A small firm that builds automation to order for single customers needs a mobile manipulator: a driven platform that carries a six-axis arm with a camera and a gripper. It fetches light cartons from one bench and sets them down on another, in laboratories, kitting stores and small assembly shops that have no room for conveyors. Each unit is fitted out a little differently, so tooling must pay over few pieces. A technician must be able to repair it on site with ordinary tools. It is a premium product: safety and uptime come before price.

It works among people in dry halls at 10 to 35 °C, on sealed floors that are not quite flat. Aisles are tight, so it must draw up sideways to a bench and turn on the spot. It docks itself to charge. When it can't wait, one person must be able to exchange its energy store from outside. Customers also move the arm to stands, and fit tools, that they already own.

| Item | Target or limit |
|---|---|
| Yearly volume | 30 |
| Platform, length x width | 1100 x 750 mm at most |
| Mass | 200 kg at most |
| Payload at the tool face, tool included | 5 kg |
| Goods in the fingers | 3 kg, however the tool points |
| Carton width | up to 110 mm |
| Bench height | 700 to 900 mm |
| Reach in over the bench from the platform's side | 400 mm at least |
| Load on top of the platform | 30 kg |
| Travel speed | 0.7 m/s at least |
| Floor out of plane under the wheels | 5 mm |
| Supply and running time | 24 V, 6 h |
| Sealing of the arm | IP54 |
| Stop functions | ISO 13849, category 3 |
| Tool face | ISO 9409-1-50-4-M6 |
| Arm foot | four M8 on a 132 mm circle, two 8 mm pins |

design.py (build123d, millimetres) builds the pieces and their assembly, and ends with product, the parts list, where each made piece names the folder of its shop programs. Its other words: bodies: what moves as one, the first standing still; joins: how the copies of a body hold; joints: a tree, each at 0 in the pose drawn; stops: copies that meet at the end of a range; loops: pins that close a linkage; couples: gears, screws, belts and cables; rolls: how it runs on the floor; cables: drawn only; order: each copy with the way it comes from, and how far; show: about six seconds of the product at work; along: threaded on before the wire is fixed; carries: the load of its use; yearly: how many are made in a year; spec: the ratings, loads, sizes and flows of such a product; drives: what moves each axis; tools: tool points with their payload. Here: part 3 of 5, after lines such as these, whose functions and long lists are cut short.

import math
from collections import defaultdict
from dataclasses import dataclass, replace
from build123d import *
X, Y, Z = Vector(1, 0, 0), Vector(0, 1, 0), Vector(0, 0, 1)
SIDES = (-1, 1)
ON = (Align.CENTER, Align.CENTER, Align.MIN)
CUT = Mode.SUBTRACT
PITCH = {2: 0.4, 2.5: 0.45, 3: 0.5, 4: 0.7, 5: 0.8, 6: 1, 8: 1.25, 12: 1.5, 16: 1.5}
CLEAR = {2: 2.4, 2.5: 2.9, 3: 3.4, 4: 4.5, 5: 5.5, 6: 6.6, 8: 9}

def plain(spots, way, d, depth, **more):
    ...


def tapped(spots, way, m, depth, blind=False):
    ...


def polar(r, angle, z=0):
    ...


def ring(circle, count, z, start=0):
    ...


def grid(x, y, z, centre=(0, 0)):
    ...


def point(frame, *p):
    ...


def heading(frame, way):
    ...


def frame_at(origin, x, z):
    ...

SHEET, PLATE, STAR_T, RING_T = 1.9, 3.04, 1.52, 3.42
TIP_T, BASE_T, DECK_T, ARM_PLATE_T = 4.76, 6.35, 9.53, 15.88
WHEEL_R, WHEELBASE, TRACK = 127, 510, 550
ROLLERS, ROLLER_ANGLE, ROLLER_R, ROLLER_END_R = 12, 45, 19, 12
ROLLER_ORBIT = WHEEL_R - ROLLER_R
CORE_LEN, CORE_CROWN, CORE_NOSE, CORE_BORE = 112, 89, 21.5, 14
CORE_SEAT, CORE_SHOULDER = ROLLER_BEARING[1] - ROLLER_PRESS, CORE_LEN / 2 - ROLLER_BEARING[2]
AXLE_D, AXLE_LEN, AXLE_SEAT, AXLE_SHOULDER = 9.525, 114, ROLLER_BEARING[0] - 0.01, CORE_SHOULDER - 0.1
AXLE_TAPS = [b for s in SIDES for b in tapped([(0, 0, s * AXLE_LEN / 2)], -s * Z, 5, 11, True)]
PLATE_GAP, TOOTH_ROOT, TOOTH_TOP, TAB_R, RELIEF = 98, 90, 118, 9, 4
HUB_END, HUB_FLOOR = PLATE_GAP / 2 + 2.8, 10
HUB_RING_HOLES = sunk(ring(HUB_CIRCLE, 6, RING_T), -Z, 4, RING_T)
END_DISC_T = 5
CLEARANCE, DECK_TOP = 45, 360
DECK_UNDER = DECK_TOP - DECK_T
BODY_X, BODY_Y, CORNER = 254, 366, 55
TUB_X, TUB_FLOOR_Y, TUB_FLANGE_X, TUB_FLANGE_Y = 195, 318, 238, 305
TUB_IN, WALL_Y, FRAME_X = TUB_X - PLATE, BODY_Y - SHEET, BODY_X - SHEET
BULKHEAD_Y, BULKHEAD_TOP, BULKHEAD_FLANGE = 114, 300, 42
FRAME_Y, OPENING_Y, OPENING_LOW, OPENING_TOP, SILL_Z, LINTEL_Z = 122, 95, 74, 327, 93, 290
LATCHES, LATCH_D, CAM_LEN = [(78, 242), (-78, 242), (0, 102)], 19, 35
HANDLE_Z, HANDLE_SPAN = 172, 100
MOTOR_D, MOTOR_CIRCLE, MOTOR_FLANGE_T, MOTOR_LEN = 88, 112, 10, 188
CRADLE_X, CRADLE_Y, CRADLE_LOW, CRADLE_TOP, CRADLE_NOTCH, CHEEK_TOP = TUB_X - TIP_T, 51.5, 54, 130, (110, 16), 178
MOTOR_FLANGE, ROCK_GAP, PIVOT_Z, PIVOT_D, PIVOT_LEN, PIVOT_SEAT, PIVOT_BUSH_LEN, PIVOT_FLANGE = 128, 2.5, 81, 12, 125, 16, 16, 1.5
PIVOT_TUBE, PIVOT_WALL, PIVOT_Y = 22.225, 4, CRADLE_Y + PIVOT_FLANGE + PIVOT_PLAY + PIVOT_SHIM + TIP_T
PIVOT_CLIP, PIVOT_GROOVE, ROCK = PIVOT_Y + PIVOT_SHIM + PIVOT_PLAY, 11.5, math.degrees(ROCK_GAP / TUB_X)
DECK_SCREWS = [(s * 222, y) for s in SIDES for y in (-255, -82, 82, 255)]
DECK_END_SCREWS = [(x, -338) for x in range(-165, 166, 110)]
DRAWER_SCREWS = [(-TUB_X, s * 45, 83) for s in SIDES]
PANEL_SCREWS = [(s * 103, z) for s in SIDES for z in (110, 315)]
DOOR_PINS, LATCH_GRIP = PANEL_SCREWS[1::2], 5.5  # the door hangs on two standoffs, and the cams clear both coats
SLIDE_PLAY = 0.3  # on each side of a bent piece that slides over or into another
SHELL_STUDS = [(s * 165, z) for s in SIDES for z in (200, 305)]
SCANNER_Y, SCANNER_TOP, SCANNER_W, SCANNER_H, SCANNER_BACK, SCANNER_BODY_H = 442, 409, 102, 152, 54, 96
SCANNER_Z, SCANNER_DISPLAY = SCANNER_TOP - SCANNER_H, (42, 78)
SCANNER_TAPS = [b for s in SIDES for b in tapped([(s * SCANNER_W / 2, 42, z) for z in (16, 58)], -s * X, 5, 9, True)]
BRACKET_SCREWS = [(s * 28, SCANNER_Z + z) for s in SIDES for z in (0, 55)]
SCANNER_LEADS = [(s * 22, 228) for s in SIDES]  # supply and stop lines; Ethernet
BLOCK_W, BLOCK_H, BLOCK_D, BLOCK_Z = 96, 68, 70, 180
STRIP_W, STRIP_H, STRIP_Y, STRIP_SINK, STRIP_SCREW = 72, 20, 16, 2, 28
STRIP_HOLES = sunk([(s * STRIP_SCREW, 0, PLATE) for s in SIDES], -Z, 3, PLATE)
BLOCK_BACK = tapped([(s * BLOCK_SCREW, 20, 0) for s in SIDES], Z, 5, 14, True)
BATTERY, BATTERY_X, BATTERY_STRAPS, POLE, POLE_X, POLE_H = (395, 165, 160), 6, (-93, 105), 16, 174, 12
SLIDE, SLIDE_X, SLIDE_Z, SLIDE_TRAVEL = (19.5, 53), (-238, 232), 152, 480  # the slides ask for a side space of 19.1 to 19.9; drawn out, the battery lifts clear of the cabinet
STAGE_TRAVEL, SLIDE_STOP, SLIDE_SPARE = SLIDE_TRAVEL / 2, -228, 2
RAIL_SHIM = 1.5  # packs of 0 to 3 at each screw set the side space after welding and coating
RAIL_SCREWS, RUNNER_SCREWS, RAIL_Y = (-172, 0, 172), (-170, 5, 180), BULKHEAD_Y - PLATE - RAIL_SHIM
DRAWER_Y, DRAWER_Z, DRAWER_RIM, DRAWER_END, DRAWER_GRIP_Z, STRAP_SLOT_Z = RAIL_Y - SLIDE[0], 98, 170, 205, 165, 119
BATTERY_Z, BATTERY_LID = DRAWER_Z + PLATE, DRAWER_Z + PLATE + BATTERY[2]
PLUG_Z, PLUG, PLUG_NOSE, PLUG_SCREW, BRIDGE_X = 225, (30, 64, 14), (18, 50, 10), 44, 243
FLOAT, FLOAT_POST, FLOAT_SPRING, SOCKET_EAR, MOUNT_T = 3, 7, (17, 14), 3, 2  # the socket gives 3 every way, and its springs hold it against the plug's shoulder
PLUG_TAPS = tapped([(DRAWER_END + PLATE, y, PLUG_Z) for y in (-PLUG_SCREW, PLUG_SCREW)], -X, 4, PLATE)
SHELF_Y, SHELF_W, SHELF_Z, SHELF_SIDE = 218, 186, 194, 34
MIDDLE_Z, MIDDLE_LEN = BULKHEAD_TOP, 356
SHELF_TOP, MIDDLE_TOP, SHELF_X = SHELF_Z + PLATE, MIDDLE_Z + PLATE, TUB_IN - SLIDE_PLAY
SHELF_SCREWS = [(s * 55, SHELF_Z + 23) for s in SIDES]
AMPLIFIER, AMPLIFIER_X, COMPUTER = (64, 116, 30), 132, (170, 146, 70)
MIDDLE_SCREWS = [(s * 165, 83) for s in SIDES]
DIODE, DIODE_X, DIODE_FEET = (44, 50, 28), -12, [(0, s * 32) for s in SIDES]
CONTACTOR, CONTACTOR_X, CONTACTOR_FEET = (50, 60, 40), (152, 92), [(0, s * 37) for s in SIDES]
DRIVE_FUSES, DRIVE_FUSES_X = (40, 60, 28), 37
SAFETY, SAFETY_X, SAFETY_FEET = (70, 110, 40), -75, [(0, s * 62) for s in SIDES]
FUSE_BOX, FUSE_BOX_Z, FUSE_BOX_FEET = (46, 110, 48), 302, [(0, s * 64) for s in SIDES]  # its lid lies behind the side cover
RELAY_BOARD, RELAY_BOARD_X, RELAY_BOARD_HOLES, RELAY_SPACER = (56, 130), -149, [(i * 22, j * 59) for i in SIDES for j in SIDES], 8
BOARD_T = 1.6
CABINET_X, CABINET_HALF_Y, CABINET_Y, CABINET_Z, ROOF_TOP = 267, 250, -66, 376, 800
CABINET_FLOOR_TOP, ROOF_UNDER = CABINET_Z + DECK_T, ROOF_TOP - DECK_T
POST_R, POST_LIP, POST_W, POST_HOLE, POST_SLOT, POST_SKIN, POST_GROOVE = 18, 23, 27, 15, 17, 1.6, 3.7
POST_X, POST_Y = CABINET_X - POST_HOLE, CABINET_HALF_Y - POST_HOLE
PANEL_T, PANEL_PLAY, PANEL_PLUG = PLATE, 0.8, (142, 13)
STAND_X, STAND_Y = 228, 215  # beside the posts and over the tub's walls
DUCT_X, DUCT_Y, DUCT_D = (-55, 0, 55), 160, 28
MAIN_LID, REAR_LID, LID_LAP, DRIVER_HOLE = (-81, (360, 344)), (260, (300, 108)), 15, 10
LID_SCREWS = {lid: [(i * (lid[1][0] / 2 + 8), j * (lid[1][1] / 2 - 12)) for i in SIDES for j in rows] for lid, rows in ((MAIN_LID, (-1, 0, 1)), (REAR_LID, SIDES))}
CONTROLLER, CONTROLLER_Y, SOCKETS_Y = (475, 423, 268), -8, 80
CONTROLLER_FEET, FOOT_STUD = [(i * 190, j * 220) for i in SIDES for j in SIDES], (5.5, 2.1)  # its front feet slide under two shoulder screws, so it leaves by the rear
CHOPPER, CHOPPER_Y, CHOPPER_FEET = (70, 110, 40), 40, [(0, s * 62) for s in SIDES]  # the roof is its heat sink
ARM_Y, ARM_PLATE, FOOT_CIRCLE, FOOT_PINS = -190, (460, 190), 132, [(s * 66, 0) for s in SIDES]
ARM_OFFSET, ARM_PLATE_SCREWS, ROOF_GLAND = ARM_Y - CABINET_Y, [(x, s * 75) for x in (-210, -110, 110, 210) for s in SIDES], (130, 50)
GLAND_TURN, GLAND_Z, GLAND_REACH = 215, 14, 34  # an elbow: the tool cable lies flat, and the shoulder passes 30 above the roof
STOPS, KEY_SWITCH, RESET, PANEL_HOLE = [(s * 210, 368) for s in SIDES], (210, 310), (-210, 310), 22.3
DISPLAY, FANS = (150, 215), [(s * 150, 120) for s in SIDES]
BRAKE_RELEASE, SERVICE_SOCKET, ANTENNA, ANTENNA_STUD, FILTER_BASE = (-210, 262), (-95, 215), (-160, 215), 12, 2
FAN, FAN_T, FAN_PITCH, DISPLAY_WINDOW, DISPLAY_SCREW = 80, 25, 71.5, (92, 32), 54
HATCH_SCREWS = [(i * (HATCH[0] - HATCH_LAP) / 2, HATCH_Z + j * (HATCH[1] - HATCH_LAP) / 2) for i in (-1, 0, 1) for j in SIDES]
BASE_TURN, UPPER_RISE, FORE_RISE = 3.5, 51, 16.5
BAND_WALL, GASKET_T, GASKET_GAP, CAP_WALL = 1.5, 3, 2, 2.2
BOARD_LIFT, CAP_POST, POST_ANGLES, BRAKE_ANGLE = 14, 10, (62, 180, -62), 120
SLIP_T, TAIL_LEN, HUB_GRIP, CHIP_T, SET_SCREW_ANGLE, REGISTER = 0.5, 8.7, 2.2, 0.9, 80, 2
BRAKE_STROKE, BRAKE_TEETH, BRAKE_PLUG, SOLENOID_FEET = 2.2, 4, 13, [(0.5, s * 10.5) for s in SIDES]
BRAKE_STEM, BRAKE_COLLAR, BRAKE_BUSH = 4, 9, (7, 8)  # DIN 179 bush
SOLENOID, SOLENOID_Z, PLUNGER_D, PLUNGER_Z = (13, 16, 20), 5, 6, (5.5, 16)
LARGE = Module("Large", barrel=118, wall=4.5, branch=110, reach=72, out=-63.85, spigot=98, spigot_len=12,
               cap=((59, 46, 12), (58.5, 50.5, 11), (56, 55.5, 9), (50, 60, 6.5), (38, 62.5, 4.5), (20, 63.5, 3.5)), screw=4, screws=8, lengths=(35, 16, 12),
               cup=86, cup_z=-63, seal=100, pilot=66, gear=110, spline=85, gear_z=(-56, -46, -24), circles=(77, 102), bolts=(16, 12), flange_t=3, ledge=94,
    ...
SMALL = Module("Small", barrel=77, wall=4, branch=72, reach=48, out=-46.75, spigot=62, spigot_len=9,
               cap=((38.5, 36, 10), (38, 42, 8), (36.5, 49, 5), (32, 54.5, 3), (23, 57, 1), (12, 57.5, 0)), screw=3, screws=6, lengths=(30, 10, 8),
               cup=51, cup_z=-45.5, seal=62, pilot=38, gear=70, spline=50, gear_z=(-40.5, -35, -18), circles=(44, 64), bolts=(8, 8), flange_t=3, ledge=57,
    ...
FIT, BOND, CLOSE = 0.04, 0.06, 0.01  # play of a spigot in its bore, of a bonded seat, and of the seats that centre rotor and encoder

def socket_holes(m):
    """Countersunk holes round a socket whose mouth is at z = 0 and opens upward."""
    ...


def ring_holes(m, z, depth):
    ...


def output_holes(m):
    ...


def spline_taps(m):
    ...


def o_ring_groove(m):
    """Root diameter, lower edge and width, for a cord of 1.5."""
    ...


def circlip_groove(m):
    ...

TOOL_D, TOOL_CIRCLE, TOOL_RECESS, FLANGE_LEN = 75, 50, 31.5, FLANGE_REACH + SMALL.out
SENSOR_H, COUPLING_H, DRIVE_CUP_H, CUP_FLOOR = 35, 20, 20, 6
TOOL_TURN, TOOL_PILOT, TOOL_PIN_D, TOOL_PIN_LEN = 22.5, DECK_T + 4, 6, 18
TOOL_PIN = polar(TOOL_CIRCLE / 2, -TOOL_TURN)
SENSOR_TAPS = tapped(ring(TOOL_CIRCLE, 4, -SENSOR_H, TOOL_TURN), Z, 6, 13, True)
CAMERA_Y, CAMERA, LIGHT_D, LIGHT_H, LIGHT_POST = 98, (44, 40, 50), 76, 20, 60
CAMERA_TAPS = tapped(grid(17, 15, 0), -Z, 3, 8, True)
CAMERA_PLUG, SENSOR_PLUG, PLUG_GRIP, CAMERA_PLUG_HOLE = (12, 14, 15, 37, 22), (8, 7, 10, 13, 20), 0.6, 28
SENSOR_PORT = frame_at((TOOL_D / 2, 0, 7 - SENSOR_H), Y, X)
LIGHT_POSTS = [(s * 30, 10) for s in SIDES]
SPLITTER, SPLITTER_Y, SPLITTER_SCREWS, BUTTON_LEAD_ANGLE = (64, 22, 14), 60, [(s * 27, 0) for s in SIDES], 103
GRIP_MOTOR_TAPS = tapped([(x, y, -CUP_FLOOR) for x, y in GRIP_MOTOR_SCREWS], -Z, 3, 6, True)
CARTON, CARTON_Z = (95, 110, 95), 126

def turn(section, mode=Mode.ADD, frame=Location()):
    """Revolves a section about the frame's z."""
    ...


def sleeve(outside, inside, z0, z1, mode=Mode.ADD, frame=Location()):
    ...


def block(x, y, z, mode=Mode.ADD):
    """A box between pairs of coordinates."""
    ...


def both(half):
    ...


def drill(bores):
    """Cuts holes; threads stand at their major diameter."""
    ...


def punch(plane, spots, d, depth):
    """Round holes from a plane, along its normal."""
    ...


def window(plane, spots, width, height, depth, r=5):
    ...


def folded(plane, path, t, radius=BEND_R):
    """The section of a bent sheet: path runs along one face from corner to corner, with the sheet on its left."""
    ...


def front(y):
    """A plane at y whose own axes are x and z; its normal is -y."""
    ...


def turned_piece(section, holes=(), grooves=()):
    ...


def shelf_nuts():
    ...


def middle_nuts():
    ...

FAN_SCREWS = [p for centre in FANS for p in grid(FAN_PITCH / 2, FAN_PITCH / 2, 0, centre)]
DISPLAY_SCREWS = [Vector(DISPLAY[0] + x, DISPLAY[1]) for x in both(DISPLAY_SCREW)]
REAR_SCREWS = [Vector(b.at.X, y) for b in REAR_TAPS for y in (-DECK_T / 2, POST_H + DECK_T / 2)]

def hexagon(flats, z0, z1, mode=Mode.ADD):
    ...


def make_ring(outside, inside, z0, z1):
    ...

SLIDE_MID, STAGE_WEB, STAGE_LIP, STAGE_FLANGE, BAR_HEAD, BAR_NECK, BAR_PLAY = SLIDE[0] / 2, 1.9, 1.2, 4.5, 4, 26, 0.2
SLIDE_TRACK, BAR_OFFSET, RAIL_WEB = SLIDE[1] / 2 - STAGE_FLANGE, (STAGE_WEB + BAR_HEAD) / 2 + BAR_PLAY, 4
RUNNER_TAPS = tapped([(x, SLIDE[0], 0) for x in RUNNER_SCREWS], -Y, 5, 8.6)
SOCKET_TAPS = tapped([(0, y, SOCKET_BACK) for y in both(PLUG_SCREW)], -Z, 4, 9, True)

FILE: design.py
def make_fuse_box():
    """z = 0 is the outside of the tub's wall; the terminals look in through it."""
    with BuildPart() as case:
        block(both(FUSE_BOX[0] / 2), both(FUSE_BOX[1] / 2), (-PLATE, FUSE_BOX[2]))
        fillet(case.edges().group_by(Axis.Z)[-1], 3)
        Box(20, 2 * FUSE_BOX_FEET[-1][1] + 12, 2, align=ON)
        punch(Plane.XY, FUSE_BOX_FEET, CLEAR[4], 2)
    return case.part


def make_scanner_body():
    with BuildPart() as body:
        with BuildSketch() as outline:
            Circle(SCANNER_W / 2)
            Rectangle(SCANNER_W, SCANNER_BACK, align=(Align.CENTER, Align.MIN))
            fillet(outline.vertices().group_by(Axis.Y)[-1], 5)
        extrude(amount=SCANNER_BODY_H)
        fillet(body.edges().group_by(Axis.Z)[-1], 5)
        face = 4 - SCANNER_W / 2
        block(both(17), (-SCANNER_W, face), SCANNER_DISPLAY, CUT)
        block(both(2), (-SCANNER_W, face), (SCANNER_DISPLAY[1], SCANNER_BODY_H), CUT)  # the notch that marks the middle of the scan
        punch(front(face), [(x, SCANNER_DISPLAY[1] - 9) for x in (-10, 0, 10)], 6, -1)  # lamps
        for s in SIDES:
            block((s * (SCANNER_W / 2 - 1), s * SCANNER_W), (-3, -1.5), (0, SCANNER_BODY_H), CUT)  # the seam of the front cover
        drill(SCANNER_TAPS)
    return body.part

def make_scanner_head():
    low = SCANNER_BODY_H
    return turned_piece([(92, low), (92, low + 10, 2), (72, low + 12), (88, SCANNER_H - 12), (94, SCANNER_H - 12), (94, SCANNER_H, 3), (0, SCANNER_H), (0, low)])


def make_scanner_plug():
    with BuildPart() as plug:
        with BuildSketch():
            Circle(SCANNER_W / 2 - 1)
            Rectangle(SCANNER_W - 2, SCANNER_BACK, align=(Align.CENTER, Align.MIN))
        extrude(amount=-5)
        block(both(SCANNER_W / 2 - 1), (10, SCANNER_BACK), (-14, 0))
    return plug.part


HANDLE_TAPS = tapped([(s * HANDLE_SPAN / 2, 0, 0) for s in SIDES], Z, 5, 10, True)


def make_handle():
    with BuildPart() as handle:
        x = HANDLE_SPAN / 2 - 6
        extrude(folded(Plane.XZ, [(-x, 0), (-x, 22), (x, 22), (x, 0)], 12, 10), 8, both=True)
        fillet([e for group in (0, -1) for e in handle.edges().group_by(Axis.Y)[group] if e.center().Z > 1], 3)
        drill(HANDLE_TAPS)
    return handle.part


def make_latch_housing():
    """z = 0 is the outside of the door."""
    with BuildPart() as case:
        with BuildSketch():
            RectangleRounded(LATCH_D + 0.2, LATCH_D + 0.2, 6)
        extrude(amount=0.1 - LATCH_GRIP)
        turn([(40, 0), (40, 5, 1.5), (0, 5), (0, 0)])
        sleeve(10.1, 0, -10, 10, CUT)
    return case.part


def make_latch_knob():
    with BuildPart() as knob:
        grip = -LATCH_GRIP
        turn([(10, grip), (10, 5.1), (30, 5.1), (27, 9), (0, 9), (0, grip)])
        with BuildSketch(Plane.XY.offset(9)):
            SlotOverall(27, 8, rotation=90)
        extrude(amount=7)
        block(both(3.5), both(3.5), (grip - 3, grip))
    return knob.part


def make_latch_cam():
    with BuildPart() as cam:
        with BuildSketch(Plane.XY.offset(-LATCH_GRIP)):
            with Locations((CAM_LEN / 2 - 4.5, 0)):
                SlotOverall(CAM_LEN + 9, 18)
            Rectangle(7, 7, mode=CUT)
        extrude(amount=-3)
    return cam.part


def make_stop_button():
    return turned_piece([(22.3, -42), (22.3, 0), (30, 0), (30, 8), (20, 8), (20, 16), (40, 16), (40, 27, 5), (0, 27), (0, -42)])


def make_key_switch():
    with BuildPart() as switch:
        turn([(22.3, -40), (22.3, 0), (30, 0), (30, 10, 2), (0, 10), (0, -40)])
        block(both(1), both(10), (10, 30))
    return switch.part


def make_push_button():
    return turned_piece([(22.3, -40), (22.3, 0), (30, 0), (30, 10, 2), (22, 10), (22, 12, 1), (0, 12), (0, -40)])


def make_service_socket():
    with BuildPart() as socket:
        turn([(22.3, -22), (22.3, 0), (30, 0), (30, 8, 2), (0, 8), (0, -22)])
        block(both(5.95), (-3, 3.9), (-6, 8), CUT)  # RJ45, IEC 60603-7
        block(both(3.1), (-5.5, -3), (-6, 8), CUT)
    return socket.part


def make_antenna():
    return turned_piece([(12, -ANTENNA_STUD, 0.5), (12, 0), (50, 0), (48, 16, 5), (0, 16), (0, -ANTENNA_STUD)])


DISPLAY_TAPS = tapped([(x, 0, 0) for x in both(DISPLAY_SCREW)], -Z, 4, 9, True)


def make_display():
    with BuildPart() as display:
        block(both(DISPLAY_SCREW + 6), both(DISPLAY_WINDOW[1] / 2 + 3), (PANEL_T - 20, 0))
        Box(DISPLAY_WINDOW[0] - 1.5, DISPLAY_WINDOW[1] - 1.5, PANEL_T, align=ON)
        drill(DISPLAY_TAPS)
    return display.part


FAN_TAPS = tapped(grid(FAN_PITCH / 2, FAN_PITCH / 2, 0), -Z, 4, 12, True)


def make_fan():
    with BuildPart() as fan:
        with BuildSketch():
            RectangleRounded(FAN, FAN, 3)
            Circle(FAN / 2 - 2, mode=CUT)
            Circle(16)
            with PolarLocations(27, 7):
                Rectangle(26, 2, rotation=15)
        extrude(amount=-FAN_T)
        drill(FAN_TAPS)
    return fan.part


def make_fan_filter():
    """The mat lies behind a grille that unclips from outside."""
    screws = grid(FAN_PITCH / 2, FAN_PITCH / 2, 0)
    with BuildPart() as grille:
        with BuildSketch():
            RectangleRounded(FAN + 6, FAN + 6, 5)
        extrude(amount=10)
        window(Plane.XY, [(0, 9 * k) for k in range(-3, 4)], 60, 6.5, 10, 2)
        punch(Plane.XY, screws, CLEAR[4], FILTER_BASE)
        punch(Plane.XY.offset(FILTER_BASE), screws, 9, 10)
    return grille.part


def make_gland(m, flats, dome, height, bore):
    with BuildPart() as gland:
        turn([(m, -8), (m, 0), (dome - 5, 0), (dome - 5, 5.5), (dome, 5.5), (dome, height - 6), (dome - 5, height), (0, height), (0, -8)])
        hexagon(flats, 0, 3.5)
        sleeve(bore, 0, -8, height, CUT)
    return gland.part


def make_elbow_gland():
    with BuildPart() as gland:
        turn([(16, -8), (16, 0), (19, 0), (19, GLAND_Z + 10, 4), (0, GLAND_Z + 10), (0, -8)])
        hexagon(20, 0, 3.5)
        turn([(16, 0), (16, 16), (20, 16), (20, GLAND_REACH, 3), (0, GLAND_REACH), (0, 0)], frame=frame_at(Z * GLAND_Z, Z, X))
    return gland.part


def reducer_ring(m):
    """The crossed-roller bearing's outer ring with the flexspline's hat, whose rim has a centring bore."""
    face, low, high = m.gear_z
    cup, brim = m.pilot - 0.4, high - REGISTER
    return turned_piece([(m.gear, low, 0.3), (m.gear, high), (m.register, high, 0.3), (m.register, brim), (cup - 1.4, brim), (cup - 1.4, m.wave_z), (cup, m.wave_z), (cup, brim - 1),
                         (m.spline + 0.1, brim - 1), (m.spline + 0.1, low)], ring_holes(m, low, high - low))


def reducer_output(m):
    """The circular spline with the bearing's inner ring."""
    face, _, high = m.gear_z
    return turned_piece([(m.spline, face, 0.3), (m.spline, high - REGISTER - 1.1), (m.pilot, high - REGISTER - 1.1), (m.pilot, face, 0.5)], spline_taps(m))


def wave_generator(m):
    return turned_piece([(m.pilot - 2, m.wave_z), (m.pilot - 2, m.wave_z + 9), (m.nose, m.wave_z + 9, 0.4), (m.nose, m.wave_z)])


def stator(m):
    low, high = m.stack
    iron, ends, gap = m.stator, m.stator - 4, m.rotor + 1
    return turned_piece([(ends, low - 4.5, 1), (ends, low), (iron, low), (iron, high, 0.4), (ends, high), (ends, high + 4.5, 1), (gap + 2, high + 4.5), (gap, high), (gap, low), (gap + 2, low - 4.5)])


def rotor(m):
    return make_ring(m.rotor, m.bearing[3] + 0.06, *m.stack)


def bearing_inner(sizes):
    bore, _, width, shoulder = sizes
    return turned_piece([(shoulder + 0.4, 0), (shoulder + 0.4, width), (bore, width, 0.3), (bore, 0, 0.3)])


def bearing_outer(sizes):
    _, outside, width, shoulder = sizes
    return turned_piece([(outside, 0, 0.3), (outside, width, 0.3), (shoulder + 0.6, width), (shoulder + 0.6, 0)])


def shaft_seal(m):
    return make_ring(m.gear + 0.25, m.seal, m.mouth + 0.2, m.gear_z[0] - 0.65)


def o_ring(m):
    with BuildPart() as seal:
        Torus(m.pilot / 2 - 0.75, 0.75)
    return seal.part


def harness_grommet(m):
    hole = m.tube_bore
    return turned_piece([(hole + 0.3, -5, 0.4), (hole + 0.3, 0), (m.tube + 1, 0), (m.tube + 1, 1.2, 0.4), (hole - 1.6, 1.2, 0.5), (hole - 1.6, -5)])


def disc_spring(m):
    """As fitted. It clamps the brake star between two slip washers on the shaft's shoulder: the star holds the loaded arm, and slips if the pin drops at speed."""
    outside, inside, t, _ = m.disc
    return turned_piece([(outside, 0), (outside, t), (inside, m.disc_fitted), (inside, m.disc_fitted - t)])


def slip_washer(m):
    return make_ring(m.slip, m.tail + 0.1, 0, SLIP_T)


def circlip(m):
    root, z, width = circlip_groove(m)
    with BuildPart() as clip:
        sleeve(m.tail + 4, root, z + 0.1, z + width)
        block((0, m.tail), both(1.5), (z, z + width), CUT)
    return clip.part


def motor_encoder_ring(m):
    """It is read by light, so no rotor magnet's field reaches the joint encoder's Hall chip."""
    return make_ring(m.code_ring, m.hub, m.code_z, m.code_z + 3)


def encoder_taps(m):
    return tapped([(m.encoder / 2, 0, m.tube_top - 2)], -X, 2.5, (m.encoder - m.tube) / 2)


def joint_encoder_ring(m):
    with BuildPart() as encoder:
        sleeve(m.encoder, m.tube + CLOSE, m.tube_top - 4, m.tube_top)
        drill(encoder_taps(m))
    return encoder.part


def make_large_reducer_ring():
    return reducer_ring(LARGE)


def make_small_reducer_ring():
    return reducer_ring(SMALL)


def make_large_reducer_output():
    return reducer_output(LARGE)


def make_small_reducer_output():
    return reducer_output(SMALL)


def make_large_wave_generator():
    return wave_generator(LARGE)


def make_small_wave_generator():
    return wave_generator(SMALL)


def make_large_stator():
    return stator(LARGE)


def make_small_stator():
    return stator(SMALL)


def make_large_rotor():
    return rotor(LARGE)


def make_small_rotor():
    return rotor(SMALL)


def make_large_bearing_inner():
    return bearing_inner(LARGE.bearing)


def make_small_bearing_inner():
    return bearing_inner(SMALL.bearing)


def make_large_bearing_outer():
    return bearing_outer(LARGE.bearing)


def make_small_bearing_outer():
    return bearing_outer(SMALL.bearing)


def make_large_shaft_seal():
    return shaft_seal(LARGE)


def make_small_shaft_seal():
    return shaft_seal(SMALL)


def make_large_o_ring():
    return o_ring(LARGE)


def make_small_o_ring():
    return o_ring(SMALL)


def make_large_harness_grommet():
    return harness_grommet(LARGE)


def make_small_harness_grommet():
    return harness_grommet(SMALL)


def make_large_disc_spring():
    return disc_spring(LARGE)


def make_small_disc_spring():
    return disc_spring(SMALL)


def make_large_circlip():
    return circlip(LARGE)


def make_small_circlip():
    return circlip(SMALL)


def make_large_motor_encoder_ring():
    return motor_encoder_ring(LARGE)


def make_small_motor_encoder_ring():
    return motor_encoder_ring(SMALL)


def make_large_joint_encoder_ring():
    return joint_encoder_ring(LARGE)


def make_small_joint_encoder_ring():
    return joint_encoder_ring(SMALL)


def make_read_head(size):
    with BuildPart() as head:
        Box(size, size, CHIP_T, align=ON)
    return head.part


def make_brake_solenoid():
    """It stands beside the brake star and overhangs it."""
    back, foot = SOLENOID[0] / 2, SOLENOID_FEET[1][1] + 2.5
    with BuildPart() as solenoid:
        block((-1.5, back), both(foot), (0, 1.5))
        block((back - 1.5, back), both(SOLENOID[1] / 2), (0, SOLENOID_Z))
        sleeve(BRAKE_COLLAR + 0.6, 0, 0, SOLENOID_Z, CUT)
        with Locations((0, 0, SOLENOID_Z)):
            Box(*SOLENOID, align=ON)
        punch(Plane.XY, SOLENOID_FEET, CLEAR[2], 1.5)
        guide, bore, pole = BRAKE_STEM + 0.1, PLUNGER_D + 0.1, PLUNGER_Z[1] + BRAKE_STROKE
        turn([(guide, SOLENOID_Z), (guide, PLUNGER_Z[0]), (bore, PLUNGER_Z[0]), (bore, pole), (0, pole), (0, SOLENOID_Z)], CUT)
    return solenoid.part


def make_brake_pin():
    """Pulled clear of the star; without current its spring drops the collar between the teeth. The stem stays in the carrier's bush, which takes the blow.
    At full speed a gap takes 3 ms to pass, in which the pin enters 1.5. The drive backs the star off the collar before it lifts the pin."""
    stem, (low, high) = BRAKE_STEM - 0.04, PLUNGER_Z
    rows = [(stem, -8.5, 0.4), (stem, 0.3), (BRAKE_COLLAR, 0.3), (BRAKE_COLLAR, 2.3), (stem, 2.3), (stem, low), (PLUNGER_D, low), (PLUNGER_D, high), (0, high), (0, -8.5)]
    return turned_piece([(d, z + BRAKE_STROKE, *edge) for d, z, *edge in rows])


def make_force_sensor():
    with BuildPart() as sensor:
        turn([(TOOL_D, -SENSOR_H, 1), (TOOL_D, -22), (TOOL_D - 4, -22), (TOOL_D - 4, -19), (TOOL_D, -19), (TOOL_D, 0, 1), (TOOL_RECESS - FIT, 0), (TOOL_RECESS - FIT, 4, 0.5), (0, 4), (0, -SENSOR_H)])
        sleeve(5.97, 0, 0, 6, frame=Pos(TOOL_CIRCLE / 2, 0))
        for p in ring(TOOL_CIRCLE, 4, 0, 45):
            turn([(11, -SENSOR_H), (11, -10), (CLEAR[6], -10), (CLEAR[6], 0), (0, 0), (0, -SENSOR_H)], CUT, Pos(p))
        sleeve(SENSOR_PLUG[0], 0, -1, SENSOR_PLUG[1], frame=SENSOR_PORT)
        drill(SENSOR_TAPS + plain([TOOL_PIN - Z * SENSOR_H], Z, TOOL_PIN_D + 0.02, 6) + plain([-Z * SENSOR_H], Z, TOOL_RECESS, 6, sink=TOOL_RECESS + 1))
    return sensor.part


def make_tool_socket():
    return turned_piece([(8, -6), (8, 0), (10, 0), (10, 7, 0.5), (0, 7), (0, -6)])


def make_teach_button():
    return turned_piece([(8, -6), (8, 0), (14, 0), (14, 4), (22, 4), (22, 14, 3), (0, 14), (0, -6)])


def make_camera():
    with BuildPart() as camera:
        block(both(CAMERA[0] / 2), both(CAMERA[1] / 2), (-CAMERA[2], 0))
        fillet(camera.edges().filter_by(Axis.Z), 4)
        sleeve(30, 0, -CAMERA[2] - 24, -CAMERA[2])  # lens
        sleeve(CAMERA_PLUG[0], 0, 0, CAMERA_PLUG[1])  # socket
        drill(CAMERA_TAPS)
    return camera.part


def make_angled_plug(m, socket, nut, height, reach):
    """z = 0 is the foot of its socket; the lead leaves toward +x."""
    with BuildPart() as plug:
        turn([(nut, socket - PLUG_GRIP * m, 0.5), (nut, socket + m / 3, 0.5), (m + 1, socket + m / 3), (m + 1, height + m / 2, 1), (0, height + m / 2), (0, socket), (m, socket), (m, socket - PLUG_GRIP * m)])
        sleeve(m - 3, 0, 0, reach, frame=frame_at(Z * height, Z, X))
    return plug.part


def make_splitter():
    with BuildPart() as box:
        Box(*SPLITTER, align=ON)
        fillet(box.edges().filter_by(Axis.Z), 4)
        punch(Plane.XY, SPLITTER_SCREWS, CLEAR[3], SPLITTER[2])
    return box.part


def make_ring_light():
    with BuildPart() as light:
        turn([(LIGHT_D, -LIGHT_H, 2), (LIGHT_D, 0, 2), (36, 0), (46, -LIGHT_H)])
        punch(Plane.XY, LIGHT_POSTS, CLEAR[4], -LIGHT_H)
        punch(Plane.XY.offset(-4), LIGHT_POSTS, 8, -LIGHT_H)
    return light.part


def make_grip_motor():
    return turned_piece([(36, -33, 1), (36, -CUP_FLOOR), (15.96, -CUP_FLOOR), (15.96, -2, 0.3), (6.1, -2), (6.1, -18), (0, -18), (0, -33)], GRIP_MOTOR_TAPS)


def make_grip_screw():
    return turned_piece([(6, -17.9), (6, 38, 0.5), (0, 38), (0, -17.9)])


def make_cable_strap(tube):
    """A band round a link tube, with an eye for the tool cable toward +x."""
    with BuildPart() as strap:
        with BuildSketch():
            Circle(tube / 2 + 1)
            with Locations((tube / 2 + 6, 0)):
                Circle(5.5)
                Circle(4.5, mode=CUT)
            Circle(tube / 2, mode=CUT)
        extrude(amount=2.5, both=True)
    return strap.part


def make_carton():
    with BuildPart() as carton:
        Box(CARTON[0] + 0.4, *CARTON[1:], align=ON)  # the pads give 0.2 each
        block(both(0.5), both(CARTON[1]), (0, 0.5), CUT)  # the flaps meet here
    return carton.part


# ---------------------------------------------------------------- where everything goes, and in what order

places, bodies = defaultdict(list), defaultdict(list, chassis=[])
joins, joints, stops, loops, couples, drives, cables, wheels = [], [], [], [], [], [], [], []
FLIP, ABOUT = Rot(180, 0, 0), Rot(0, 0, 180)


class Bench:
    """Puts copies in place in its own frame, and keeps the steps in their order."""

    def __init__(self, body, frame=Location(), steps=None):
        self.body, self.frame, self.steps = body, frame, [] if steps is None else steps

    def at(self, frame=Location(), body=None):
        return Bench(body or self.body, self.frame * frame, self.steps)

    def aside(self, frame=Location(), body=None):
        return Bench(body or self.body, self.frame * frame)

    def copy(self, name, where=Location(), **joined):
        places[name].append(self.frame * where)
        label = f"{name}-{len(places[name])}"
        bodies[self.body].append(label)
        joins.extend([label, other, how] for how, other in joined.items())
        return label

    def step(self, labels, way, travel):
        self.steps.append({"put": labels, "from": list(heading(self.frame, way)), "travel": travel} if self.steps else {"put": labels})
        return labels

    def put(self, name, where=Location(), way=Z, travel=60, **joined):
        return self.step([self.copy(name, where, **joined)], way, travel)[0]

    def put_all(self, name, spots, way, travel=30, **joined):
        """Copies whose own z points the way they come from."""
        return self.step([self.copy(name, Plane(Vector(*p), z_dir=way).location, **joined) for p in spots], way, travel)

    def came_by(self, move):
        """Adds a second leg to the last step's way in."""
        last = self.steps[-1]
        last["path"] = [list(Vector(last.pop("from")) * last.pop("travel")), list(move)]

    def screws(self, kind, m, length, spots, way):
        return self.put_all(f"{kind} screw M{m}x{length}", spots, way, length + 2)

    def sunk_screws(self, m, length, holes):
        for b in holes:
            self.screws("Sunk", m, length, [b.at], -b.way)

    def bring(self, name, group, way, travel):
        self.steps.append({"group": name, "steps": group.steps})
        self.step(["@" + name], way, travel)

    def joint(self, name, moves, kind="hinge", at=(0, 0, 0), axis=Z, **more):
        joints.append({"name": name, "type": kind, "on": self.body, "moves": moves, "at": list(point(self.frame, *at)), "axis": list(heading(self.frame, axis)), **more})

    def way(self, *spots):
        return [(self.body, point(self.frame, *p)) for p in spots]


def course(way, radius, free=False):
    """Points and directions from corner to corner, with bends of that radius; a free course sweeps as wide as it can."""
    runs = [(b[1] - a[1]).normalized() for a, b in zip(way, way[1:])]
    through = [(*way[0], runs[0])]
    for (_, last), (body, corner), (_, ahead), before, after in zip(way, way[1:], way[2:], runs, runs[1:]):
        half, r = math.radians(before.get_angle(after)) / 2, radius
        arc = [(corner, after)]
        if half > 0.02:
            r = max(r, free * 0.45 * min((corner - last).length, (ahead - corner).length) / math.tan(half))
            middle = corner + (after - before).normalized() * r * (1 / math.cos(half) - 1)
            arc = [(corner - before * r * math.tan(half), before), (middle, (before + after).normalized()), (corner + after * r * math.tan(half), after)]
        through += [(body, p, run) for p, run in arc if (p - through[-1][1]).dot(before) > 0.3]
    return through + [(*way[-1], runs[-1])]


def lay(d, through, finish):
    cables.append({"d": d, "finish": finish, "through": [[body, [round(v, 2) for v in p], [round(v, 4) for v in run]] for body, p, run in through]})


def cable(d, way, finish="black rubber", bend=3.4, free=False):
    lay(d, course(way, bend * d, free), finish)


def loom(d, way, colours):
    """Single cores that lie in a ring round one course."""
    r = d / 2 / math.sin(math.pi / len(colours))
    middle = course(way, 3.1 * d + r)
    for k, colour in enumerate(colours):
        last, through = middle[0][2], []
        out = heading(Plane((0, 0, 0), z_dir=last).location, polar(r, 360 * k / len(colours)))
        for body, p, run in middle:
            out, last = out - (last + run) * (out.dot(run) / (1 + last.dot(run))), run
            through.append((body, p + out, run))
        lay(d, through, f"{colour} plastic")


def mouths(holes, back=0):
    return [b.at - b.way * back for b in holes]


def build_wheel(axle, name, hand):
    """axle: z outward from the middle of the wheel, x up."""
    wheel = axle.aside(body=name)
    wheel.put("Hub")
    for face in (wheel, wheel.at(FLIP)):
        face.put("Right wheel plate" if hand > 0 else "Left wheel plate")
        outer = face.at(Pos(0, 0, PLATE_GAP / 2 + PLATE))
        outer.put("Hub ring", travel=20)
        outer.screws("Sunk", 4, 16, mouths(HUB_RING_HOLES), Z)
    treads = []
    for k in range(ROLLERS):
        seat, label = wheel.at(Rot(0, 0, 360 * k / ROLLERS) * Pos(ROLLER_ORBIT, 0) * Rot(-hand * ROLLER_ANGLE, 0, 0)), f"{name} roller {k + 1}"
        roller = seat.aside(body=label)
        core = roller.put("Roller core")
        treads.append(roller.copy("Roller tread", overmould=core))
        roller.steps.append({"put": treads[-1:], "in_place": "poured"})  # the tread is injection-moulded onto its core
        fixed = roller.at(body=name)
        for s, end in zip(SIDES, (FLIP, Location())):
            if s > 0:
                fixed.put("Roller axle", travel=AXLE_LEN + 5)
            where = end * Pos(0, 0, CORE_SHOULDER)
            roller.step([roller.copy("Roller bearing outer", where, press=core), fixed.copy("Roller bearing inner", where)], s * Z, 15)
            fixed.put("Roller washer", end * Pos(0, 0, CORE_LEN / 2), s * Z, 15)
        seat.bring(label, roller, X, 50)
        for b in AXLE_TAPS:
            seat.screws("Button", 5, 12, mouths([b], PLATE), -b.way)
        seat.joint(label, label)
    wheels.append([name, *treads])
    return wheel


def build_rear_axle(shop, tub):
    rocker = shop.at(body="rear axle")
    pivot = frame_at((0, WHEELBASE / 2, PIVOT_Z), -Z, Y)
    ends = [frame_at((s * CRADLE_X, WHEELBASE / 2, WHEEL_R), s * Y, s * X) for s in SIDES]
    beam = rocker.aside()
    cradle = beam.put("Axle cradle", Pos(0, WHEELBASE / 2))
    beam.step([beam.copy("Axle cheek", end * Pos(0, 0, -BASE_T), weld=cradle) for end in ends], Z, 110)
    tube = beam.put("Pivot tube", pivot, Y, 110, weld=cradle)
    for s in SIDES:
        beam.at(pivot).put_all("Pivot bush", [s * Z * CRADLE_Y], s * Z, press=tube)
    rocker.bring("rear axle", beam, Z, 320)
    shop.step([shop.copy("Pivot shim", pivot * end * Pos(0, 0, TIP_T - PIVOT_Y)) for end in (Location(), FLIP)], Z, 320)
    pin = shop.put("Pivot pin", pivot, -Y, WHEELBASE / 2)
    shop.came_by(Z * 320)
    shop.put("Pivot shim", pivot * Pos(0, 0, PIVOT_Y), Y, 12)
    shop.came_by(Vector(0, -40, 320))
    shop.put("Pivot clip", pivot * Pos(0, 0, PIVOT_CLIP), Y, 30, snap=pin)
    rings = [rocker.at(end).put("Axle ring") for end in ends]
    shop.at(pivot).joint("rear axle", "rear axle", range=[-ROCK, ROCK], holds_by="load")
    stops.extend({"joint": "rear axle", "at": at, "between": [stop, tub]} for at, stop in zip(both(ROCK), rings))
    return rocker


UNLATCHED = {f"latch {k + 1}": 90 for k in range(len(LATCHES))}
DOOR_OFF = {**UNLATCHED, "battery door": SLIDE_TRAVEL + 40}
PLUG_AT = frame_at((DRAWER_END + PLATE, 0, PLUG_Z), Z, X)
MINUS_POLE, PLUS_POLE = BATTERY_X - POLE_X, BATTERY_X + POLE_X


def build_drawer(shop, tub):
    """The drawer runs out on two over-travel slides, as far as their stop screws, and unplugs the battery as it leaves."""
    slides = {"front slide": Pos(0, -RAIL_Y, SLIDE_Z), "rear slide": Pos(0, RAIL_Y, SLIDE_Z) * FLIP}
    socket = shop.at(PLUG_AT)
    socket.step([socket.copy("Socket mount"), socket.copy("Battery socket"), *(socket.copy("Socket spring", Pos(0, y, PLUG[2] + SOCKET_EAR)) for y in both(PLUG_SCREW))], -Z, 520)
    socket.screws("Button", 4, 10, mouths(SOCKET_TAPS, PLATE), Z)
    members = {}
    for name, slide in slides.items():
        wall = shop.at(slide)
        wall.put_all("Rail shim", [(x, -RAIL_SHIM, 0) for x in RAIL_SCREWS], Y, 40)
        shop.came_by(-X * 520)
        members[name] = wall.step([wall.at(body=name).copy("Slide stage"), wall.copy("Slide rail")], Y, 40)
        shop.came_by(-X * 520)
        wall.screws("Button", 5, 12, [(x, RAIL_WEB, 0) for x in RAIL_SCREWS], Y)
        shop.steps[-1]["travel"] = 40
        shop.came_by(-X * 520)
    pack = shop.aside(body="battery drawer")
    drawer = pack.put("Battery drawer")
    pack.put("Drawer front", way=-X, weld=drawer)
    pack.put("Drawer back", way=X, weld=drawer)
    grip = pack.at(frame_at((-TUB_X - PLATE, 0, DRAWER_GRIP_Z), Y, -X))
    grip.put("Handle")
    grip.screws("Button", 5, 12, mouths(HANDLE_TAPS, PLATE), -Z)
    pack.at(PLUG_AT).put("Battery plug")
    pack.screws("Button", 4, 6, mouths(PLUG_TAPS, 3), X)
    runners = []
    for slide in slides.values():
        runners.append(pack.at(slide).put("Slide runner", way=-Y))
        pack.at(slide).screws("Button", 5, 10, mouths(RUNNER_TAPS, PLATE), Y)
    battery = pack.put("Battery", Pos(BATTERY_X, 0, BATTERY_Z), travel=200)
    for x in BATTERY_STRAPS:
        strap = pack.copy("Battery strap", Pos(x, 0), tie=drawer)
        joins.append([strap, battery, "tie"])
        pack.steps.append({"put": [strap], "in_place": "tied"})
    pack.put("Pole cover", Pos(MINUS_POLE, 0, BATTERY_LID), travel=30, press=battery)
    pack.put("Pole fuse", Pos(PLUS_POLE, 0, BATTERY_LID))
    pack.screws("Button", 6, 12, [(PLUS_POLE, 0, BATTERY_LID + POLE_H + 3)], Z)
    shop.bring("battery pack", pack, -X, 520)
    catches = []
    for name, y in zip(slides, both(RAIL_Y - SLIDE_MID - BAR_OFFSET)):
        catches += shop.at(body=name).put_all("Button screw M4x8", [(SLIDE_STOP, y, SLIDE_Z + SLIDE[1] / 2)], Z)
        shop.came_by(Vector(-100, -y, 0))
    undone = {f"drawer screw {k + 1}": 10 * 360 for k in range(len(DRAWER_SCREWS))}
    for (name, turns), spot in zip(undone.items(), DRAWER_SCREWS):
        shop.at(body=name).screws("Button", 5, 10, [Vector(*spot) - X * PLATE], -X)
        shop.joint(name, name, "screw", spot, -X, pitch=PITCH[5], range=[0, turns], comes_out=True, after=DOOR_OFF)
    free = {**DOOR_OFF, **undone}
    for name, slide in slides.items():
        shop.at(slide).joint(name, name, "slide", (0, SLIDE_MID, 0), -X, range=[0, STAGE_TRAVEL], after=free)
        stops.extend({"joint": name, "at": at, "between": members[name]} for at in (0, STAGE_TRAVEL))
        free = {**free, name: STAGE_TRAVEL}
    shop.at(body="front slide").joint("battery drawer", "battery drawer", "slide", (-TUB_X, 0, SLIDE_Z), -X, range=[-SLIDE_SPARE, STAGE_TRAVEL], after=free)
    stops.extend({"joint": "battery drawer", "at": at, "between": [runners[0], catches[0]]} for at in (-SLIDE_SPARE, STAGE_TRAVEL))

def build_platform(shop):
    ends = {"front": shop, "rear": shop.at(ABOUT)}
    tub = shop.put("Tub")
    shop.put_all("Clinch nut M5", [Vector(*p) + X * PLATE for p in DRAWER_SCREWS], X, 10, press=tub)
    shop.put_all("Clinch nut M4", [(TUB_IN, y, FUSE_BOX_Z) for _, y in FUSE_BOX_FEET], -X, 10, press=tub)
    for i in SIDES:
        shop.at(frame_at((i * TUB_IN, -WHEELBASE / 2, WHEEL_R), Y, -i * X)).put_all("Clinch nut M6", ring(MOTOR_CIRCLE, 4, 0, 45), Z, 10, press=tub)

    def weld_in(end, name, way, travel, *nuts):
        """The nuts are pressed in first; then MAG stitch welds."""
        group = end.aside()
        label = group.put(name, weld=tub)
        for m, spots, face in nuts:
            group.put_all(f"Clinch nut M{m}", spots, face, 10, press=label)
        end.bring(label.lower(), group, way, travel)
        return label

    for end in ends.values():
        weld_in(end, "Bulkhead", Z, 320, (5, [(x, y, BULKHEAD_TOP - PLATE) for x, y in MIDDLE_SCREWS], -Z), (5, [(x, BULKHEAD_Y, SLIDE_Z) for x in RAIL_SCREWS], Y))
    shop.step([shop.copy("Pivot rib", front(WHEELBASE / 2 + y).location, weld=tub) for y in (TIP_T - PIVOT_Y, PIVOT_Y)], Z, 320)
    walls = [weld_in(end, "End wall", -Y, 60, (5, [(x, PLATE - WALL_Y, z) for x, z in BRACKET_SCREWS], Y), (5, [(x, y, DECK_UNDER - PLATE) for x, y in DECK_END_SCREWS], -Z))
             for end in ends.values()]
    weld_in(shop, "Door frame", X, 60, (4, [(FRAME_X - PLATE, y, z) for y, z in PANEL_SCREWS], -X))
    shop.put("Socket bridge", travel=200, weld="Door frame-1")
    door_frame = shop.put("Door frame", ABOUT, -X, weld=tub)
    carriers = {-1: shop, 1: build_rear_axle(shop, tub)}
    axles = {f"{'front' if j < 0 else 'rear'} {'right' if i < 0 else 'left'} wheel": (i, j) for j in SIDES for i in SIDES}
    for name, (i, j) in axles.items():
        seat = Vector(i * TUB_X, j * WHEELBASE / 2, WHEEL_R)
        mount, turning = carriers[j].at(frame_at(seat, j * Y, i * X)), shop.at(frame_at(seat, Z, i * X), name)
        unit = mount.step([mount.copy("Gear motor"), turning.copy("Gear motor shaft")], Z, MOTOR_LEN + 60)
        mount.screws("Cap", 6, 20 if j < 0 else 25, ring(MOTOR_CIRCLE, 4, MOTOR_FLANGE_T, 45), Z)
        turning.put("Key", way=X, travel=15, press=unit[1])
        carriers[j].joint(name, name, at=(i * TRACK / 2, seat.Y, WHEEL_R), axis=X)
        drives.append({"joint": name, "by": unit, "rated": 30, "peak": 60, "speed": 360, "brake": True})
    for name, end in ends.items():
        skin = end.aside()
        sheet = skin.put(f"{name.title()} shell")
        skin.step([skin.copy("Clinch stud", frame_at((x, -BODY_Y, z), X, Y), press=sheet) for x, z in SHELL_STUDS], -Y, 15)
        end.bring(f"{name} shell", skin, -Y, 280)
        end.put_all("Nut M4", [(x, PLATE - WALL_Y, z) for x, z in SHELL_STUDS], Y, 60)
        end.came_by(Z * 200)
        end.put_all("Scanner gland", [(x, -BODY_Y, z) for x, z in SCANNER_LEADS], -Y)
        end.put_all("Gland nut", [(x, PLATE - WALL_Y, z) for x, z in SCANNER_LEADS], Y, 60)
        end.came_by(Z * 200)
        end.put("Scanner bracket", way=-Y)
        end.screws("Button", 5, 12, [(x, -BODY_Y - PLATE, z) for x, z in BRACKET_SCREWS], -Y)
        scanner = end.at(Pos(0, -SCANNER_Y, SCANNER_Z))
        scanner.step([scanner.copy(f"Scanner {part}") for part in ("body", "head", "plug")], -Y, 60)
        for pair in (SCANNER_TAPS[:2], SCANNER_TAPS[2:]):
            scanner.screws("Button", 5, 10, mouths(pair, SLIDE_PLAY + PLATE), -pair[0].way)
    shop.put_all("Grommet", [(0, -BODY_Y, BLOCK_Z + s * STRIP_Y) for s in SIDES], -Y, snap=walls[0])
    contacts = shop.aside(frame_at((0, -BODY_Y, BLOCK_Z), X, -Y))
    contacts.put("Charging block")
    for s in SIDES:
        strip = contacts.at(Pos(0, s * STRIP_Y, BLOCK_D - STRIP_SINK))
        strip.put("Charging strip")
        strip.screws("Sunk", 3, 12, mouths(STRIP_HOLES), Z)
    shop.bring("charging contacts", contacts, -Y, 150)
    shop.at(contacts.frame).screws("Cap", 5, 16, mouths(BLOCK_BACK, SHEET + PLATE), -Z)
    shop.steps[-1]["travel"] = 70
    shop.came_by(Z * 220)
    for (name, end), unit in zip(ends.items(), ("Converter", "Computer")):
        shelf = end.aside(Pos(0, -SHELF_Y))
        plate = shelf.put("Drive shelf")
        shelf.put_all("Clinch nut M4", [(x, y, SHELF_Z) for x, y in shelf_nuts()], -Z, 10, press=plate)
        for s in SIDES:
            shelf.put_all("Clinch nut M5", [(s * (SHELF_X - PLATE), y, z) for y, z in SHELF_SCREWS], -s * X, 10, press=plate)
        shelf.put_all("Amplifier", [(s * AMPLIFIER_X, 0, SHELF_TOP) for s in SIDES], Z, 60)
        shelf.put(unit, Pos(0, 0, SHELF_TOP))
        shelf.screws("Button", 4, 8, [(x, y, SHELF_TOP + 2) for x, y in shelf_nuts()], Z)
        end.bring(f"{name} shelf", shelf, Z, 200)
        for s in SIDES:
            end.screws("Button", 5, 10, [(s * TUB_X, y - SHELF_Y, z) for y, z in SHELF_SCREWS], s * X)
    shelf = shop.aside(Pos(0, 0, MIDDLE_Z))
    plate, posts = shelf.put("Middle shelf"), [Vector(x + RELAY_BOARD_X, y) for x, y in RELAY_BOARD_HOLES]
    shelf.put_all("Clinch nut M4", middle_nuts(), -Z, 10, press=plate)
    shelf.step([shelf.copy("Clinch standoff", Pos(p), press=plate) for p in posts], -Z, 15)
    shelf.put_all("Contactor", [(x, 0, PLATE) for x in CONTACTOR_X], Z, 60)
    shelf.put("Drive fuse block", Pos(DRIVE_FUSES_X, 0, PLATE))
    shelf.put("Safety controller", Pos(SAFETY_X, 0, PLATE))
    shelf.put("Charging diode", Pos(DIODE_X, 0, PLATE))
    shelf.screws("Button", 4, 8, [(x, y, PLATE + 2) for x, y in middle_nuts()], Z)
    shelf.put("Relay board", Pos(RELAY_BOARD_X, 0, RELAY_SPACER))
    shelf.screws("Cap", 3, 8, [p + Z * (RELAY_SPACER + BOARD_T) for p in posts], Z)
    shop.bring("middle shelf", shelf, Z, 70)
    shop.screws("Button", 5, 10, [(x, s * y, MIDDLE_TOP) for x, y in MIDDLE_SCREWS for s in SIDES], Z)
    fuses = shop.at(frame_at((TUB_X, 0, FUSE_BOX_Z), Z, X))
    fuses.put("Fuse box")
    fuses.screws("Button", 4, 8, [(x, y, 2) for x, y in FUSE_BOX_FEET], Z)
    build_drawer(shop, tub)
    shop.put("Side cover", way=X)
    shop.screws("Button", 4, 8, [(BODY_X, y, z) for y, z in PANEL_SCREWS], X)
    door = shop.aside(ABOUT, "battery door")
    sheet, cams = door.put("Battery door"), []
    door.step([door.copy("Clinch standoff", frame_at((BODY_X, y, z), Y, -X), press=sheet) for y, z in DOOR_PINS], X, 15)
    grip = door.at(frame_at((BODY_X, 0, HANDLE_Z), Y, X))
    grip.put("Handle")
    grip.screws("Button", 5, 10, mouths(HANDLE_TAPS, SHEET), -Z)
    for label, (y, z) in zip(UNLATCHED, LATCHES):
        latch = door.at(frame_at((BODY_X, y, z), Vector(0, y, 0) if y else -Z, X))
        pair = [latch.copy("Latch housing", clamp=sheet), latch.at(body=label).copy("Latch knob")]  # its spring clip is left out
        cams.append(latch.at(body=label).copy("Latch cam"))
        latch.step(pair, Z, 30)
        latch.joint(label, label, range=[0, 90], holds_by=pair)
    shop.bring("battery door", door, -X, 40)
    shop.step(cams, X, 7)  # the cams are fitted on the bench, and pass the frame turned aside
    shop.came_by(Z * 320)
    shop.joint("battery door", "battery door", "slide", (-BODY_X, 0, HANDLE_Z), -X, range=[0, DOOR_OFF["battery door"]], comes_out=True, after=UNLATCHED)
    stops.append({"joint": "battery door", "at": 0, "between": [sheet, door_frame]})
    deck = shop.put("Deck", Pos(0, 0, DECK_UNDER))
    for x, y in DECK_SCREWS:
        shop.put_all("Button screw M5x12", [(x, y, DECK_UNDER - PLATE)], -Z, 100 if abs(y) > FRAME_Y else 320)
        if abs(y) > FRAME_Y:
            shop.came_by(X * x)  # through the wheel arch
    shop.screws("Button", 5, 16, [(x, s * y, DECK_TOP) for x, y in DECK_END_SCREWS for s in SIDES], Z)
    for name, end in ends.items():
        end.put("Edge band", travel=80, glue=f"{name.title()} shell-1")
    shop.put_all("Cable sleeve", [(x, DUCT_Y, DECK_TOP) for x in DUCT_X], Z, press=deck)
    for name, lid in (("Main lid", MAIN_LID), ("Rear lid", REAR_LID)):
        hatch = shop.at(Pos(0, lid[0], DECK_TOP))
        hatch.put(name)
        hatch.screws("Button", 4, 10, [(x, y, SHEET) for x, y in LID_SCREWS[lid]], Z)
    for name, (i, j) in axles.items():
        axle = shop.at(frame_at((i * TRACK / 2, j * WHEELBASE / 2, WHEEL_R), Z, i * X), name)
        axle.bring(name, build_wheel(axle, name, -i * j), Z, 130)
        axle.put("End disc", Pos(0, 0, HUB_FLOOR))
        axle.screws("Cap", 8, 20, [(0, 0, HUB_FLOOR + END_DISC_T)], Z)


PANEL_IN = POST_SKIN + POST_GROOVE - BOND
REAR_PANEL = frame_at((0, CABINET_Y + CABINET_HALF_Y, CABINET_FLOOR_TOP), -X, Y)
CONTROLLER_TOP = CABINET_FLOOR_TOP + CONTROLLER[2]


def build_cabinet(shop):
    box = shop.at(Pos(0, CABINET_Y))
    box.put_all("Cabinet spacer", grid(STAND_X, STAND_Y, DECK_TOP), Z)
    frame = box.aside()
    frame.put("Cabinet floor", Pos(0, 0, CABINET_Z))
    for k, (i, j) in enumerate(((-1, -1), (1, -1), (1, 1), (-1, 1))):
        frame.put("Corner post", Pos(i * CABINET_X, j * CABINET_HALF_Y, CABINET_FLOOR_TOP) * Rot(0, 0, 90 * k))
    frame.screws("Cap", 8, 25, grid(POST_X, POST_Y, CABINET_Z), -Z)
    box.bring("cabinet frame", frame, Z, 60)
    box.screws("Sunk", 6, 35, grid(STAND_X, STAND_Y, CABINET_FLOOR_TOP), Z)
    left, right = (box.put("Side panel", frame_at((s * (CABINET_X - PANEL_IN), 0, CABINET_FLOOR_TOP), s * Y, s * X), travel=430) for s in SIDES)
    face = box.at(frame_at((0, PANEL_IN - CABINET_HALF_Y, CABINET_FLOOR_TOP), X, -Y))
    ahead = face.put("Front panel", way=Y, travel=430)
    face.put("Panel plug", Pos(*PANEL_PLUG, PANEL_T), travel=10, snap=ahead)
    # Three panels are bonded into the posts' grooves with epoxy and the rear one is screwed on, so the four walls carry the arm's loads in shear.
    joins.extend([wall, f"Corner post-{n % 4 + 1}", "glue"] for k, wall in enumerate((left, ahead, right)) for n in (k - 1, k))
    top = box.aside(Pos(0, 0, ROOF_UNDER))
    roof = top.put("Roof")
    top.put("Arm plate", Pos(0, ARM_OFFSET, -ARM_PLATE_T), -Z)
    top.screws("Cap", 4, 20, [(x, y + ARM_OFFSET, -ARM_PLATE_T) for x, y in ARM_PLATE_SCREWS], -Z)
    top.put_all("Foot pin", [(x, y + ARM_OFFSET, 0.5) for x, y in FOOT_PINS], Z, press=roof)
    top.put("Gland", Pos(*ROOF_GLAND, DECK_T) * Rot(0, 0, GLAND_TURN))
    chopper = top.at(Pos(0, CHOPPER_Y - CABINET_Y) * FLIP)
    chopper.put("Braking chopper")
    chopper.screws("Button", 4, 6, [(x, y, 2) for x, y in CHOPPER_FEET], Z)
    box.bring("roof", top, Z, 60)
    box.screws("Sunk", 8, 25, grid(POST_X, POST_Y, ROOF_TOP), Z)
    seat = box.at(Pos(0, CONTROLLER_Y, CABINET_FLOOR_TOP))
    seat.put_all("Shoulder screw", [(x, y, 0) for x, y in CONTROLLER_FEET if y < 0], Z)
    shop.came_by(Y * 2 * CABINET_HALF_Y)
    seat.put("Arm controller", way=Y, travel=40)
    shop.came_by(Vector(0, 2 * CABINET_HALF_Y, 80))  # over the rear scanner
    seat.screws("Button", 4, 10, [(x, y, 2) for x, y in CONTROLLER_FEET if y > 0], Z)
    shop.came_by(Y * CABINET_HALF_Y)
    back = shop.aside(REAR_PANEL)
    sheet = back.put("Rear panel")
    back.put_all("Clinch nut M4", HATCH_SCREWS, -Z, 10, press=sheet)
    for name, spots in (("Stop button", STOPS), ("Key switch", [KEY_SWITCH]), ("Reset button", [RESET]), ("Brake release button", [BRAKE_RELEASE]), ("Service socket", [SERVICE_SOCKET])):
        back.put_all(name, [(x, y, PANEL_T) for x, y in spots], Z, 50, clamp=sheet)  # their ring nuts are left out
    back.put("Antenna", Pos(*ANTENNA, PANEL_T))
    back.put_all("Gland nut", [ANTENNA], -Z)
    back.step([back.copy("Fan", Pos(p)) for p in FANS], -Z, 40)
    back.step([back.copy("Fan filter", Pos(*p, PANEL_T)) for p in FANS], Z, 40)
    back.screws("Button", 4, 12, [p + Z * (PANEL_T + FILTER_BASE) for p in FAN_SCREWS], Z)
    back.put("Display", Pos(DISPLAY), -Z)
    back.screws("Button", 4, 8, [p + Z * PANEL_T for p in DISPLAY_SCREWS], Z)
    back.put("Service hatch", Pos(0, 0, PANEL_T))
    back.screws("Button", 4, 8, [(x, y, PANEL_T + SHEET) for x, y in HATCH_SCREWS], Z)
    box.bring("rear panel", back, Y, 60)
    shop.came_by(Z * 450)
    shop.at(REAR_PANEL).screws("Button", 4, 12, [p + Z * PANEL_T for p in REAR_SCREWS], Z)


def build_joint(m, name, frame, link, mate, mate_link):
    """One joint module, built aside. The housing belongs to link; the output flange is clocked to mate's x and belongs to mate_link."""
    joint, n = Bench(link, frame), m.name
    output = Bench(mate_link, frame_at(frame.position, heading(mate, X), heading(frame, Z)))
    case = joint.put(f"{n} housing")
    motor = joint.aside()
    carrier = motor.put(f"{n} carrier")
    motor.put("Brake bush", m.brake, press=carrier)
    coils = motor.put(f"{n} stator", way=-Z, glue=carrier)
    spindle = motor.aside(body=f"{name} rotor")
    shaft = spindle.put(f"{n} rotor shaft")
    magnets = spindle.put(f"{n} rotor", glue=shaft)
    for z, way, seat in ((m.front_bearing_z, -Z, {}), (m.floor[0], Z, {"glue": carrier})):
        spindle.step([spindle.copy(f"{n} bearing inner", Pos(0, 0, z), press=shaft), motor.copy(f"{n} bearing outer", Pos(0, 0, z), **seat)], way, 50)
    motor.bring(f"{name} rotor", spindle, -Z, 70)
    motor.put(f"{n} shield", way=-Z)
    joint.bring(f"{name} motor", motor, -Z, 110)
    turning = joint.at(body=spindle.body)
    gear = joint.step([joint.copy(f"{n} reducer ring"), output.copy(f"{n} reducer output"), turning.copy(f"{n} wave generator", press=shaft)], -Z, 60)
    joint.screws("Cap", m.screw, m.lengths[0], mouths(ring_holes(m, m.gear_z[1], 0)), -Z)
    joint.put(f"{n} shaft seal", way=-Z, travel=20, press=case)
    flange = output.put(f"{n} output flange")
    tube = output.put(f"{n} cable tube", glue=flange)
    output.put(f"{n} O ring", Pos(0, 0, o_ring_groove(m)[1] + 1), travel=120)
    joint.bring(f"{name} output", output, -Z, 120)
    output.steps = joint.steps
    output.screws("Cap", m.screw, m.lengths[1], mouths(output_holes(m)), -Z)
    turning.put(f"{n} slip washer", Pos(0, 0, m.top))
    star = turning.at(body=f"{name} brake star").put(f"{n} brake star", Pos(0, 0, m.top + SLIP_T))
    washer = turning.put(f"{n} slip washer", Pos(0, 0, m.star_top))
    for k in range(m.disc[3]):
        turning.put(f"{n} disc spring", Pos(0, 0, m.star_top + SLIP_T + k * m.disc[2]))
    turning.put(f"{n} circlip", snap=shaft)
    hub = turning.put(f"{n} encoder hub", glue=shaft)
    turning.put(f"{n} motor encoder ring", glue=hub)
    turning.step([turning.copy(f"{n} steady outer", Pos(0, 0, m.steady_z), glue=hub), output.copy(f"{n} steady inner", Pos(0, 0, m.steady_z))], Z, 40)
    brake = joint.at(m.brake)
    pin = brake.step([brake.copy("Brake solenoid"), brake.at(body=f"{name} brake pin").copy("Brake pin")], Z, 60)
    brake.screws("Cap", 2, 5, [(x, y, 1.5) for x, y in SOLENOID_FEET], Z)
    brake.joint(f"{name} brake", f"{name} brake pin", "slide", axis=-Z, range=[0, BRAKE_STROKE])
    stops.extend({"joint": f"{name} brake", "at": at, "between": pin} for at in (0, BRAKE_STROKE))
    drives.append({"joint": f"{name} brake", "by": pin, "rated": 3, "peak": 8, "speed": 500})
    joint.put_all("Board spacer", [polar(m.post_r, a, m.top) for a in POST_ANGLES], Z, 50)
    card = joint.aside(Pos(0, 0, m.board_z))
    board = card.put(f"{n} joint board")
    card.put("Motor read head", Pos(m.code_r, 0) * FLIP, -Z, 10, solder=board)
    card.put("Joint read head", Pos(-m.track_r, 0, BOARD_T), Z, 10, solder=board)
    joint.bring(f"{name} board", card, Z, 50)
    joint.put_all("Cap post", [polar(m.post_r, a, m.board_z + BOARD_T) for a in POST_ANGLES], Z, 40)
    encoder = joint.at(Rot(0, 0, SET_SCREW_ANGLE), mate_link)
    encoder.put(f"{n} joint encoder ring")
    encoder.put_all("Set screw", [(m.tube / 2 + 5, 0, m.tube_top - 2)], X, 11)
    encoder.came_by(heading(frame, Z) * 40)
    for z, way in ((m.tube_top, Z), (m.cup_z, -Z)):
        output.put_all(f"{n} harness grommet", [Z * z], way, 20, press=tube)
    joint.put(f"{n} gasket", m.seam.location * Pos(0, 0, -GASKET_GAP), travel=40)
    joint.put(f"{n} cap")
    joint.screws("Cap", 2.5, 8, [polar(m.post_r, a, m.post_top + 2.5) for a in POST_ANGLES], Z)
    joint.joint(spindle.body, spindle.body)
    turning.joint(f"{name} brake slip", f"{name} brake star", holds_by=[washer, star])
    couples.append({"follows": spindle.body, "drive": name, "ratio": 101, "between": [gear[2], gear[1]], "unit": True})
    drives.append({"joint": name, "by": [coils, magnets], "rated": m.torque[0], "peak": m.torque[1], "speed": 180, "brake": True})
    return joint


def fasten(shop, m, socket, link):
    """The ring of screws round a socket, and the band that covers them."""
    rim = shop.at(socket, link)
    rim.sunk_screws(m.screw, m.lengths[2], socket_holes(m))
    shop.steps.append({"put": [rim.copy(f"{m.name} band")], "in_place": "opened"})  # a closed ring: it waits stretched on the neighbour, then slides over the screws


# The frames of the arm: z runs toward each joint's cap, x along its side branch.
FOOT_AT = Pos(0, ARM_Y, ROOF_TOP)
AHEAD, ASIDE = polar(1, BASE_TURN), polar(1, BASE_TURN + 90)
UPPER_WAY, FORE_WAY = (AHEAD * math.cos(math.radians(a)) + Z * math.sin(math.radians(a)) for a in (UPPER_RISE, FORE_RISE))
